Subject: Small scintillation vial for our own label

Hello,

We supply radiochemistry and environmental labs, and we want our own single-use scintillation vial with a press-on, twist-off cap. The user puts in a sample and 5 mL of cocktail, often toluene-based, then caps it, shakes it and loads it into a counter. The counter reads faint light flashes through the side wall, so the wall must let light out and add little background of its own. We expect to sell 5 million a year.

Our customers' racks and counter cassettes have round places 16.5 to 17.5 mm across. The closed vial, cap included, must pass through them, and still do so after eight weeks with toluene cocktail inside. It may be 65 mm tall at most, and it must stand by itself on a bench. Nozzles and filters need at least 11 mm clear from mouth to floor, with no shoulder on the way. Please leave at least 1 mL of air above the 5 mL for shaking.

People cap hundreds of these at a sitting, in gloves. One straight push of no more than 50 N should close the vial, whichever way round the cap lands. It should open without splashing, in a third of a turn at most and with no more than 300 N mm, so that nobody has to change grip.

Closed vials are shaken, laid on their sides, kept in freezers at -15 °C and left in vans at 50 °C. They must not leak or pop open.

Used vials are burned as waste and charged by weight, so a capped empty one should stay under 5 g. We are aiming at 3 euro cents each, ex works.

Could you let us have a proposal?

Kind regards,
Purchasing, laboratory consumables

**Design reasoning**

**A 16.5 mm hole and a 5 mL fill**

The smallest hole sets every diameter, and the cap has to pass it too. The vial needs 6 mL inside at the least, and I aim at 6.5 mL to the brim so that capping doesn't squeeze the air too hard. A straight 11 mm bore, the narrowest allowed, has an area of 95 mm². It would need 63 mm of depth for 6 mL, which uses up the 65 mm height once a floor and a roof are added. A wider, shorter vial also stands more steadily, so I take the widest bore that the cap leaves me.

The cap can't simply fill the hole. After some pushes its lugs rest sprung on the thread, and the skirt stands out there by up to about 0.2 mm a side. A 16.4 mm cap would then measure 16.8 mm and stick. Toluene may also swell the thread by 0.21 mm (1.5% of 13.85 mm), and I allow 0.1 mm each for a large cap and a tight thread. So the cap is 15.6 mm across at its lower edge, which makes 15.6 + 2 × 0.2 + 0.21 + 2 × 0.1 = 16.41 mm, before any swelling of the cap.

Working inwards from there, a 0.7 mm skirt brings the cap's inside to 14.2 mm. Thread crests at 13.85 mm and a neck of 13.35 mm fit within that, and a 0.7 mm neck wall leaves a bore of 11.95 mm. With 0.3° of draft for the core, the bore narrows to 11.3 mm at the floor. A draft of 0.5° would take it to 10.9 mm, which is too narrow. Its mean area of 106.3 mm² over 60.3 mm gives 6.41 mL, and the flared mouth brings the total to about 6.5 mL. The body is 62 mm tall.

Glass is clear and tight, but a 16 mm glass tube with a 1 mm wall weighs about 7 g, it breaks, and the potassium in common glass adds background counts. A thin blow-moulded bottle would save plastic. With a 0.7 mm wall, though, it would be 13.8 mm wide inside under an 11.95 mm mouth, which makes a shoulder of 0.9 mm all round. So the body is a plain injection-moulded tube of natural HDPE, unpigmented to let light through. It is 15.2 mm across at the top and 14.4 mm at the base, and its wall comes out at 1.5 to 1.7 mm. That is more than the loads need, and it costs some plastic and cooling time. In return the bore is smooth and the tube stays nearly as wide as the cap, so that it leans little in the hole.

**Locking wherever the cap lands**

A plain snap cap closes with one push, but it has to be levered off and lets go with a jerk, which splashes. An ordinary single-start thread of 1.25 mm pitch opens gently, but the plug needs about 1.7 mm of lift to come free, which is more than a full turn. I want a thread steep enough to open in one twist, which the cap can also be pushed over.

The cap carries three short lugs low in its skirt, far from the stiff roof, so that the skirt can bend between them. The neck carries a right-hand thread with a lead of 11.25 mm. Both have the same buttress profile. The sides that meet during a push slope at 20° to the axis and ride over easily, and the sides that hold slope at 45°. Lugs and crests overlap by 0.225 mm a side.

The number of starts settles whether a push always locks. It must be a multiple of three, so that all three lugs meet the thread alike. With six starts the pitch is 1.9 mm, and a badly landed cap could keep about 1.5 mm of lift, more than the seal can follow. With twelve the pitch is 0.94 mm, but one tooth is 1.04 mm high at its root, so the teeth would run into each other. Nine starts give 1.25 mm. The worst landing then leaves about 0.9 mm of lift, which a right turn of up to 30° takes up.

To open, the lugs ride up the backs of the starts and jack the cap off. The starts fade out 6.2 mm below the rim, which is 2.46 mm above the lowest end of a seated lug. The start that holds the lug has therefore run out above it after 2.46 / 11.25 × 360°, or 79° from tight. By then the lugs have crossed 0.2 mm of play and jacked the cap up by about 2.25 mm, so the plug is free. After a push I estimate 50 to 90°, depending on where the cap landed.

A steep thread could unwind by itself. The helix angle is 15°, and on 45° flanks it locks at a friction of about 0.19 (tan 15° × cos 45°). HDPE on PP is close to that, so I also count on the plug's friction.

**A seal that doesn't depend on the last millimetre**

A liner disc would be a third piece to buy and fit, which works against 3 cents. It also seals only when clamped, and a pushed cap may sit 0.9 mm high. I use a hollow plug lip moulded into the cap, with a round bead of 12.18 mm. Where it sits, the bore is 11.94 mm, so the squeeze is 0.24 mm on the diameter. The bead lies 1.2 mm inside the straight part of the bore and keeps its squeeze through all the lift that the thread allows. A 0.2 mm ring under the roof lands on the rim as the stop, and is a second seal when the cap is turned tight.

The plug sweeps about 0.19 mL as it goes in (112 mm² × 1.7 mm). Over a 5 mL fill that squeezes 1.65 mL of air into 1.46 mL, or 0.13 bar. I take 60 °C instead of 50 °C for margin. Warm air, toluene vapour and the swelling liquid then bring it to an estimated 0.55 bar, and I design for 0.6 bar. On the bore's area that lifts the cap with 6.7 N. Even without thread friction this unwinds it with only 6.7 × 11.25 / 2π = 12 N mm, against an estimated 90 N mm of plug friction. The pressure adds a hoop stress of 0.06 × 5.975 / 0.7, or 0.51 MPa, in the neck, which is no concern.

The cap is medical-grade PP, stiffer than HDPE, so the thin lip presses well on the bore.

**Getting two threaded pieces out of steel**

At 5 million a year both pieces are injection moulded in multi-cavity tools, and neither needs a second operation.

The body's tube forms in an unsplit cavity, so no parting line crosses the counting wall. The core has only 0.3° of draft, so it is polished along the pull, and air let in at its tip frees the tube. Only the neck is formed by splits. Two halves would hook on the steep thread, since its holding flank stops drawing beyond 75° from the pull. With four splits no point is more than 45° away. The gate is in the middle of the base, inside a 0.2 mm recess so that its mark can't rock the vial. The floor is 1 mm thick, and 1.5 mm over the gate so that it freezes late.

The cap is gated in the roof and stripped off its core. The lugs are 0.36 mm deep, 5.1% of the skirt's radius, and their 45° flanks let them slide off. The bead is harder. The lip is about 0.48 mm thick there and 0.37 mm just above it, so it can't pass through its own slot in a solid core. The core is therefore in two parts, and the pin inside the plug draws first so that the lip can bend inwards. Sixty shallow flutes give gloves a grip. They run along the pull and end on a plain band.

No parts are bought in. Both pieces finish shrinking, the bore, plug, lugs, thread and outside diameters are gauged, and the cap is pressed straight down onto the standing body until it snaps. Samples are then tested for leaks and opening torque.

**What holds and what is still open**

Met: the air space is 1.5 mL over a 5 mL fill, where 1 mL is asked. The closed height is 63 mm, or about 64 mm after the worst push, and 64.8 mm if toluene then lengthens the body by 1.5%. That last figure leaves only 0.2 mm under the 65 mm for moulding errors, so it isn't shown yet, and the body must be shortened if soaked vials come out taller. The bore has no shoulder. It is 11.3 mm wide where the 0.4 mm rounding at the floor begins, and stays over 11 mm to within 0.1 mm of the floor. Mass is about 4 g, under the 5 g limit. The vial opens within about 90°, where 120° is allowed. It stands on a flat 13.4 mm across and tips at about 12° when empty.

Also met, after every push, but only when fresh: the 16.5 mm hole. With its skirt sprung out and both size errors, a fresh vial is 16.2 mm across. After eight weeks the swollen neck brings that to 16.41 mm by the sum above, which rests on estimates. The 0.09 mm left must cover any swelling of the cap itself, which needs a soak test. If it doesn't, the cap must be made narrower.

To be tested: closing force, estimated at 28 to 35 N. With the thread 0.2 mm tight on the diameter it could reach 60 N, over the limit. So lugs and thread are gauged from the first mouldings on and held to 0.1 mm tight at most, which by proportion gives about 48 N. That is too close to 50 N for an estimate. If samples need more, the lugs' overlap must come down and the jacking be worked out again. Opening torque is estimated at 135 N mm from tight, against 300 N mm allowed. The lock should hold 43 N or more, and 25 N with the thread 0.2 mm loose, against the 6.7 N. Jacking, which has to draw the plug out without a splash, has less in hand: with the thread 0.2 mm loose, the starts bear an estimated 4.8 N where about 4 N is needed.

Not met at every size after weeks of toluene: leak-tightness. If bore and plug are each 0.1 mm off the wrong way, only 0.04 mm of squeeze remains. Toluene may swell HDPE by up to 1.5% in ten weeks. The tube would then be 15.43 mm and still pass, but the bore could grow by 0.18 mm and take most of the squeeze. With both size errors that leaves a gap of 0.18 − 0.04 = 0.14 mm, so the bead's squeeze must grow by more than that, on a more flexible lip to spare the push and the jacking, which must both be tested with it. The plug's friction goes with its squeeze, so without this change a swollen vial's cap could also unwind. The soak test must also confirm the 1.5% that I allow for swelling, and weigh the toluene lost through the HDPE wall. If the labs can't accept that loss, the body needs a barrier. PP also loses toughness below 0 °C, so frozen vials need drop tests, and leak tests at -15 °C. Light output and background need a run in a counter.

Not costed: the 3 cents. Two pieces, no liner, about 4 g of common plastic and a snap-on assembly all serve it, but only quotes for the tools and both pieces can settle it.

The model below doesn't have this change yet:
- More squeeze on the bead, with a more flexible lip: holds up release.

design.py (build123d, millimetres) builds the pieces and their assembly, and ends with product, the parts list, where each made piece names the folder of its shop programs. Its other words: bodies: what moves as one, the first standing still; joints: a tree, each at 0 in the pose drawn; holds_by: the pair that keeps a setting, or hand, or load; stops: copies that meet at the end of a range; order: each copy with the way it comes from, and how far; show: about six seconds of the product at work; comes_out: pulls right out; yearly: how many are made in a year; spec: the ratings, loads, sizes and flows of such a product; turn: leaves its place by turning.

FILE: design.py
from math import copysign, radians, tan

from build123d import *


DRAFT = 0.5

# Body: it holds 6.5 mL full, and is worked with 5 mL
TUBE_R, BASE_R = 7.6, 7.2
BODY_H = 62  # the rim is under the cap
STEP_Z = 51.8
BASE_FILLET = 0.5
BORE_R, BORE_DRAFT = 11.95 / 2, 0.3  # keeps the bore over 11 mm at the floor
MOUTH_W, MOUTH_H = 0.2, 0.7  # lead-in
FLOOR, FLOOR_FILLET = 1, 0.4
RECESS_R, RECESS_H = 2, 0.2  # round the gate mark
WELL_R, WELL_H = 3, 0.7  # thickens the floor over the gate, so that it freezes late
NECK_R = BORE_R + 0.7
COLLAR_R, COLLAR_H = 7, 0.5  # at its foot; it slopes like the ramps, to lead in the skirt while the lugs bend it

# Thread: a quick right-hand buttress. Its starts overlap, so that a pushed-on cap clicks under one at any angle
STARTS, PITCH = 9, 1.25
LEAD = STARTS * PITCH
CREST_R, LAND = NECK_R + 0.25, 0.1
RAMP, FLANK = 20, 45  # degrees off the axis: the side that snaps over and jacks, and the side that holds yet strips
THREAD_TOP = 55.8  # the starts run out here, within a quarter turn of the seated lugs
SINK = 0.02  # of each tooth's root into its wall

# Cap
CAP_R, CAP_H, CAP_DRAFT, CAP_FILLET = 7.8, 11, 1.2, 0.6  # passes a 16.5 mm hole even with the skirt sprung out
BAND_H = 1.8
RIBS, FLUTE_R = 60, 0.3
ROOF, ROOT_FILLET = 0.8, 0.15
RING_R, RING_W, RING_H = (BORE_R + MOUTH_W + NECK_R) / 2, 0.45, 0.2  # the stop and second seal, on the middle of the rim
SKIRT_R, SKIRT_DRAFT, SKIRT_WALL = 7.1, 1.5, 0.6  # inside, and the wall left under the flutes
PLUG_R, PLUG_H, PLUG_WALL, PLUG_TIP = BORE_R - 0.025, 2.6, 0.5, 0.3
BEAD_R, BEAD_H, BEAD_ROUND = BORE_R + 0.115, 2.1, 1  # squeezed 0.24 on the diameter where it sits, this far under the roof
LUGS, LUG_ARC = 3, 20  # lengths of thread on every third start; the skirt bends between them
LUG_R, LUG_Z = NECK_R + 0.025, 1.65  # the top of the tip, at its middle
HEIGHT = BODY_H + RING_H + ROOF
CAP_Z = HEIGHT - CAP_H

ON_BASE = (Align.CENTER, Align.CENTER, Align.MIN)


def lean(height, angle=DRAFT):
    return height * tan(radians(angle))


def thread(root_r, tip_r, z, arc):
    """A length of one start, centred on +X, where its holding flank meets its tip at height z."""
    depth = tip_r - root_r  # negative in the cap, which turns the tooth over
    land = copysign(LAND, depth)
    rise = LEAD * arc / 360
    with BuildPart() as rib:
        with BuildSketch(Plane.XZ):
            Polygon((root_r, -lean(depth, 90 - FLANK)), (tip_r, 0), (tip_r, land), (root_r, land + lean(depth, 90 - RAMP)), align=None)
        sweep(path=Helix(LEAD, rise, tip_r), is_frenet=True)
    return Pos(0, 0, z - rise / 2) * Rot(0, 0, -arc / 2) * rib.part


def make_body():
    crest_z = CAP_Z + LUG_Z + lean(CREST_R - LUG_R, 90 - FLANK)  # it bears on a lug when the ring is on the rim
    with BuildPart() as start:
        add(thread(NECK_R - SINK, CREST_R, crest_z, 180))
        # It rises out of the collar, and fades into the neck at the ramps' slope
        with Locations((0, 0, STEP_Z)):
            Cone(NECK_R + lean(THREAD_TOP - STEP_Z, RAMP), NECK_R - lean(BODY_H - THREAD_TOP, RAMP), BODY_H - STEP_Z,
                 align=ON_BASE, mode=Mode.INTERSECT)
    with BuildPart() as body:
        # Tube, collar and neck
        with BuildSketch(Plane.XZ) as outside:
            Polygon((0, 0), (BASE_R, 0), (TUBE_R, STEP_Z), (COLLAR_R, STEP_Z), (COLLAR_R - lean(COLLAR_H, RAMP), STEP_Z + COLLAR_H),
                    (NECK_R, STEP_Z + COLLAR_H), (NECK_R, BODY_H), (0, BODY_H), align=None)
            fillet(outside.vertices().group_by(Axis.Y)[0].sort_by(Axis.X)[-1], BASE_FILLET)
        revolve(axis=Axis.Z)
        with PolarLocations(0, STARTS):
            add(start.part)
        # Bore and gate recess
        with BuildSketch(Plane.XZ) as inside:
            Polygon((0, FLOOR + WELL_H), (WELL_R / 2, FLOOR + WELL_H), (WELL_R, FLOOR),
                    (BORE_R - lean(BODY_H - MOUTH_H - FLOOR, BORE_DRAFT), FLOOR), (BORE_R, BODY_H - MOUTH_H), (BORE_R + MOUTH_W, BODY_H), (0, BODY_H), align=None)
            fillet(inside.vertices().group_by(Axis.Y)[0], FLOOR_FILLET)
        revolve(axis=Axis.Z, mode=Mode.SUBTRACT)
        Cone(RECESS_R, RECESS_R - RECESS_H, RECESS_H, align=ON_BASE, mode=Mode.SUBTRACT)
    return body.part


def make_cap():
    ceiling = CAP_H - ROOF
    band_r = CAP_R - lean(BAND_H)
    flute_z = BAND_H + FLUTE_R
    with BuildPart() as flute:
        with Locations(Pos(SKIRT_R - lean(flute_z, SKIRT_DRAFT) + SKIRT_WALL + FLUTE_R, 0, flute_z) * Rot(0, -SKIRT_DRAFT, 0)):
            Cylinder(FLUTE_R, CAP_H, align=ON_BASE)
            Sphere(FLUTE_R)
    lugs = [place * thread(SKIRT_R + SINK, LUG_R, LUG_Z, LUG_ARC) for place in PolarLocations(0, LUGS)]
    with BuildPart() as cap:
        # Shell, with grip ribs above a plain band
        with BuildSketch(Plane.XZ) as shell:
            Polygon((0, 0), (CAP_R, 0), (band_r, BAND_H), (band_r - lean(CAP_H - BAND_H, CAP_DRAFT), CAP_H), (0, CAP_H), align=None)
            fillet(shell.vertices().group_by(Axis.Y)[-1].sort_by(Axis.X)[-1], CAP_FILLET)
            Polygon((0, 0), (SKIRT_R, 0), (SKIRT_R - lean(ceiling, SKIRT_DRAFT), ceiling), (0, ceiling), align=None, mode=Mode.SUBTRACT)
        revolve(axis=Axis.Z)
        with PolarLocations(0, RIBS):
            add(flute.part, mode=Mode.SUBTRACT)
        # Plug lip: the bead near its free end seals in the bore before the ring meets the rim
        with BuildSketch(Plane.XZ):
            with Locations((BEAD_R - BEAD_ROUND, ceiling - BEAD_H)):
                Circle(BEAD_ROUND)
            Polygon((0, ceiling - PLUG_H), (PLUG_R - lean(PLUG_H), ceiling - PLUG_H), (PLUG_R, ceiling), (0, ceiling), align=None)
            Polygon((PLUG_R - PLUG_WALL, ceiling), (PLUG_R - PLUG_TIP, ceiling - PLUG_H), (CAP_R, ceiling - PLUG_H), (CAP_R, ceiling),
                    align=None, mode=Mode.INTERSECT)
        revolve(axis=Axis.Z)
        fillet(cap.edges().filter_by_position(Axis.Z, ceiling - 0.01, ceiling + 0.01), ROOT_FILLET)
        # Rim ring and lugs
        with BuildSketch(Plane.XZ):
            with Locations((RING_R, ceiling - RING_H / 2)):
                Trapezoid(RING_W, RING_H, 60, rotation=180)
        revolve(axis=Axis.Z)
        add(lugs)
    return cap.part


if __name__ == "__main__":
    assembly = Compound(children=[
        Location((0, 0, 0)) * make_body(),  # Body-1
        Location((0, 0, CAP_Z)) * make_cap(),  # Cap-1
    ])

CLOSURE = ["Cap-1", "Body-1"]
CAP_GRIP, TUBE_GRIP = [CAP_R, 0, CAP_Z + CAP_H / 2], [TUBE_R, 0, STEP_Z - 6]
OPEN = 90  # degrees from tight: the lugs are off the thread and the plug is out
JACKED, CLEAR = LEAD * OPEN / 360, CAP_H + 5  # lift by the thread, and by hand
BAR = 0.6  # 5 mL of toluene, capped and then warmed to 60 C

product = {
    "name": "Scintillation vial, 6.5 mL, with push-on, twist-off cap",
    "yearly": 5000000,
    "pieces": {"Body": {"folder": "body", "material": "HDPE", "finish": "translucent white plastic"},
               "Cap": {"folder": "cap", "material": "PP medical", "finish": "#f4efe3 plastic"}},
    "bodies": {"vial": ["Body-1"], "cap": ["Cap-1"]},
    "joints": [{"name": "cap", "type": "turn-slide", "on": "vial", "moves": "cap", "at": [0, 0, BODY_H], "axis": [0, 0, 1],
                "range": {"turn": [0, OPEN], "slide": [0, CLEAR]}, "comes_out": True, "holds_by": CLOSURE}],
    # A right turn draws the ring onto the rim; past about 240 N mm the lugs click under the next start, still locked and sealed
    "stops": [{"joint": "cap.slide", "at": 0, "between": CLOSURE}],
    "order": [{"put": ["Body-1"]}, {"put": ["Cap-1"], "from": [0, 0, 1], "travel": CLEAR}],
    "show": [{"move": {"cap.turn": OPEN, "cap.slide": JACKED}, "seconds": 1.8},
             {"move": {"cap.slide": CLEAR}, "seconds": 1.2},
             {"move": {"cap.turn": 0}, "seconds": 1.2},
             {"move": {"cap.slide": JACKED}, "seconds": 1.2},
             {"move": {"cap.slide": 0}, "seconds": 0.6}],
    "spec": {
        "size": [2 * CAP_R, 2 * CAP_R, HEIGHT], "grams": 4,
        "wetted": ["Body-1", "Cap-1"], "meets": ["water", "ethanol", "scintillation cocktail", "toluene"], "range_c": [-20, 60],
        "bar": BAR,
        "loads": [{"in": "Body-1", "bar": BAR}, {"on": "Cap-1", "newtons": 50, "way": [0, 0, -1], "at": [0, 0, HEIGHT]}],
        "acts": [
            {"act": "tube from hole", "mate": "vial rack", "from": 0, "to": 30, "grip": "Body-1", "at": TUBE_GRIP,
             "by": ["weight"], "curve": [[0, 0.04], [30, 0.04]], "source": "worked"},
            # The cap rises by JACKED during this turn
            {"act": "screw cap open", "joint": "cap.turn", "from": 0, "to": OPEN, "grip": "Cap-1", "at": CAP_GRIP, "hold": "Body-1",
             "by": [CLOSURE], "curve": [[0, 0], [2, 135], [8, 95], [20, 110], [50, 100], [65, 10], [OPEN, 1]], "source": "worked"},
            {"act": "take cap off", "joint": "cap.slide", "from": JACKED, "to": CLEAR, "grip": "Cap-1", "at": CAP_GRIP, "hold": "Body-1",
             "by": ["weight"], "curve": [[JACKED, 0.005], [CLEAR, 0.005]], "source": "worked"},
            {"act": "push cap", "joint": "cap.slide", "from": CLEAR, "to": 0, "grip": "Cap-1", "at": [0, 0, HEIGHT], "hold": "Body-1",
             "by": [CLOSURE], "curve": [[CLEAR, 0], [2.3, 0], [1.7, 15], [1.5, 19], [1.4, 4], [0.45, 30], [0.15, 5], [0, 35]], "source": "worked"},
            {"act": "lift", "mate": "bench", "from": 0, "to": 60, "grip": "Body-1", "at": TUBE_GRIP,
             "by": ["weight"], "curve": [[0, 0.04], [60, 0.04]], "source": "worked"}]},
}
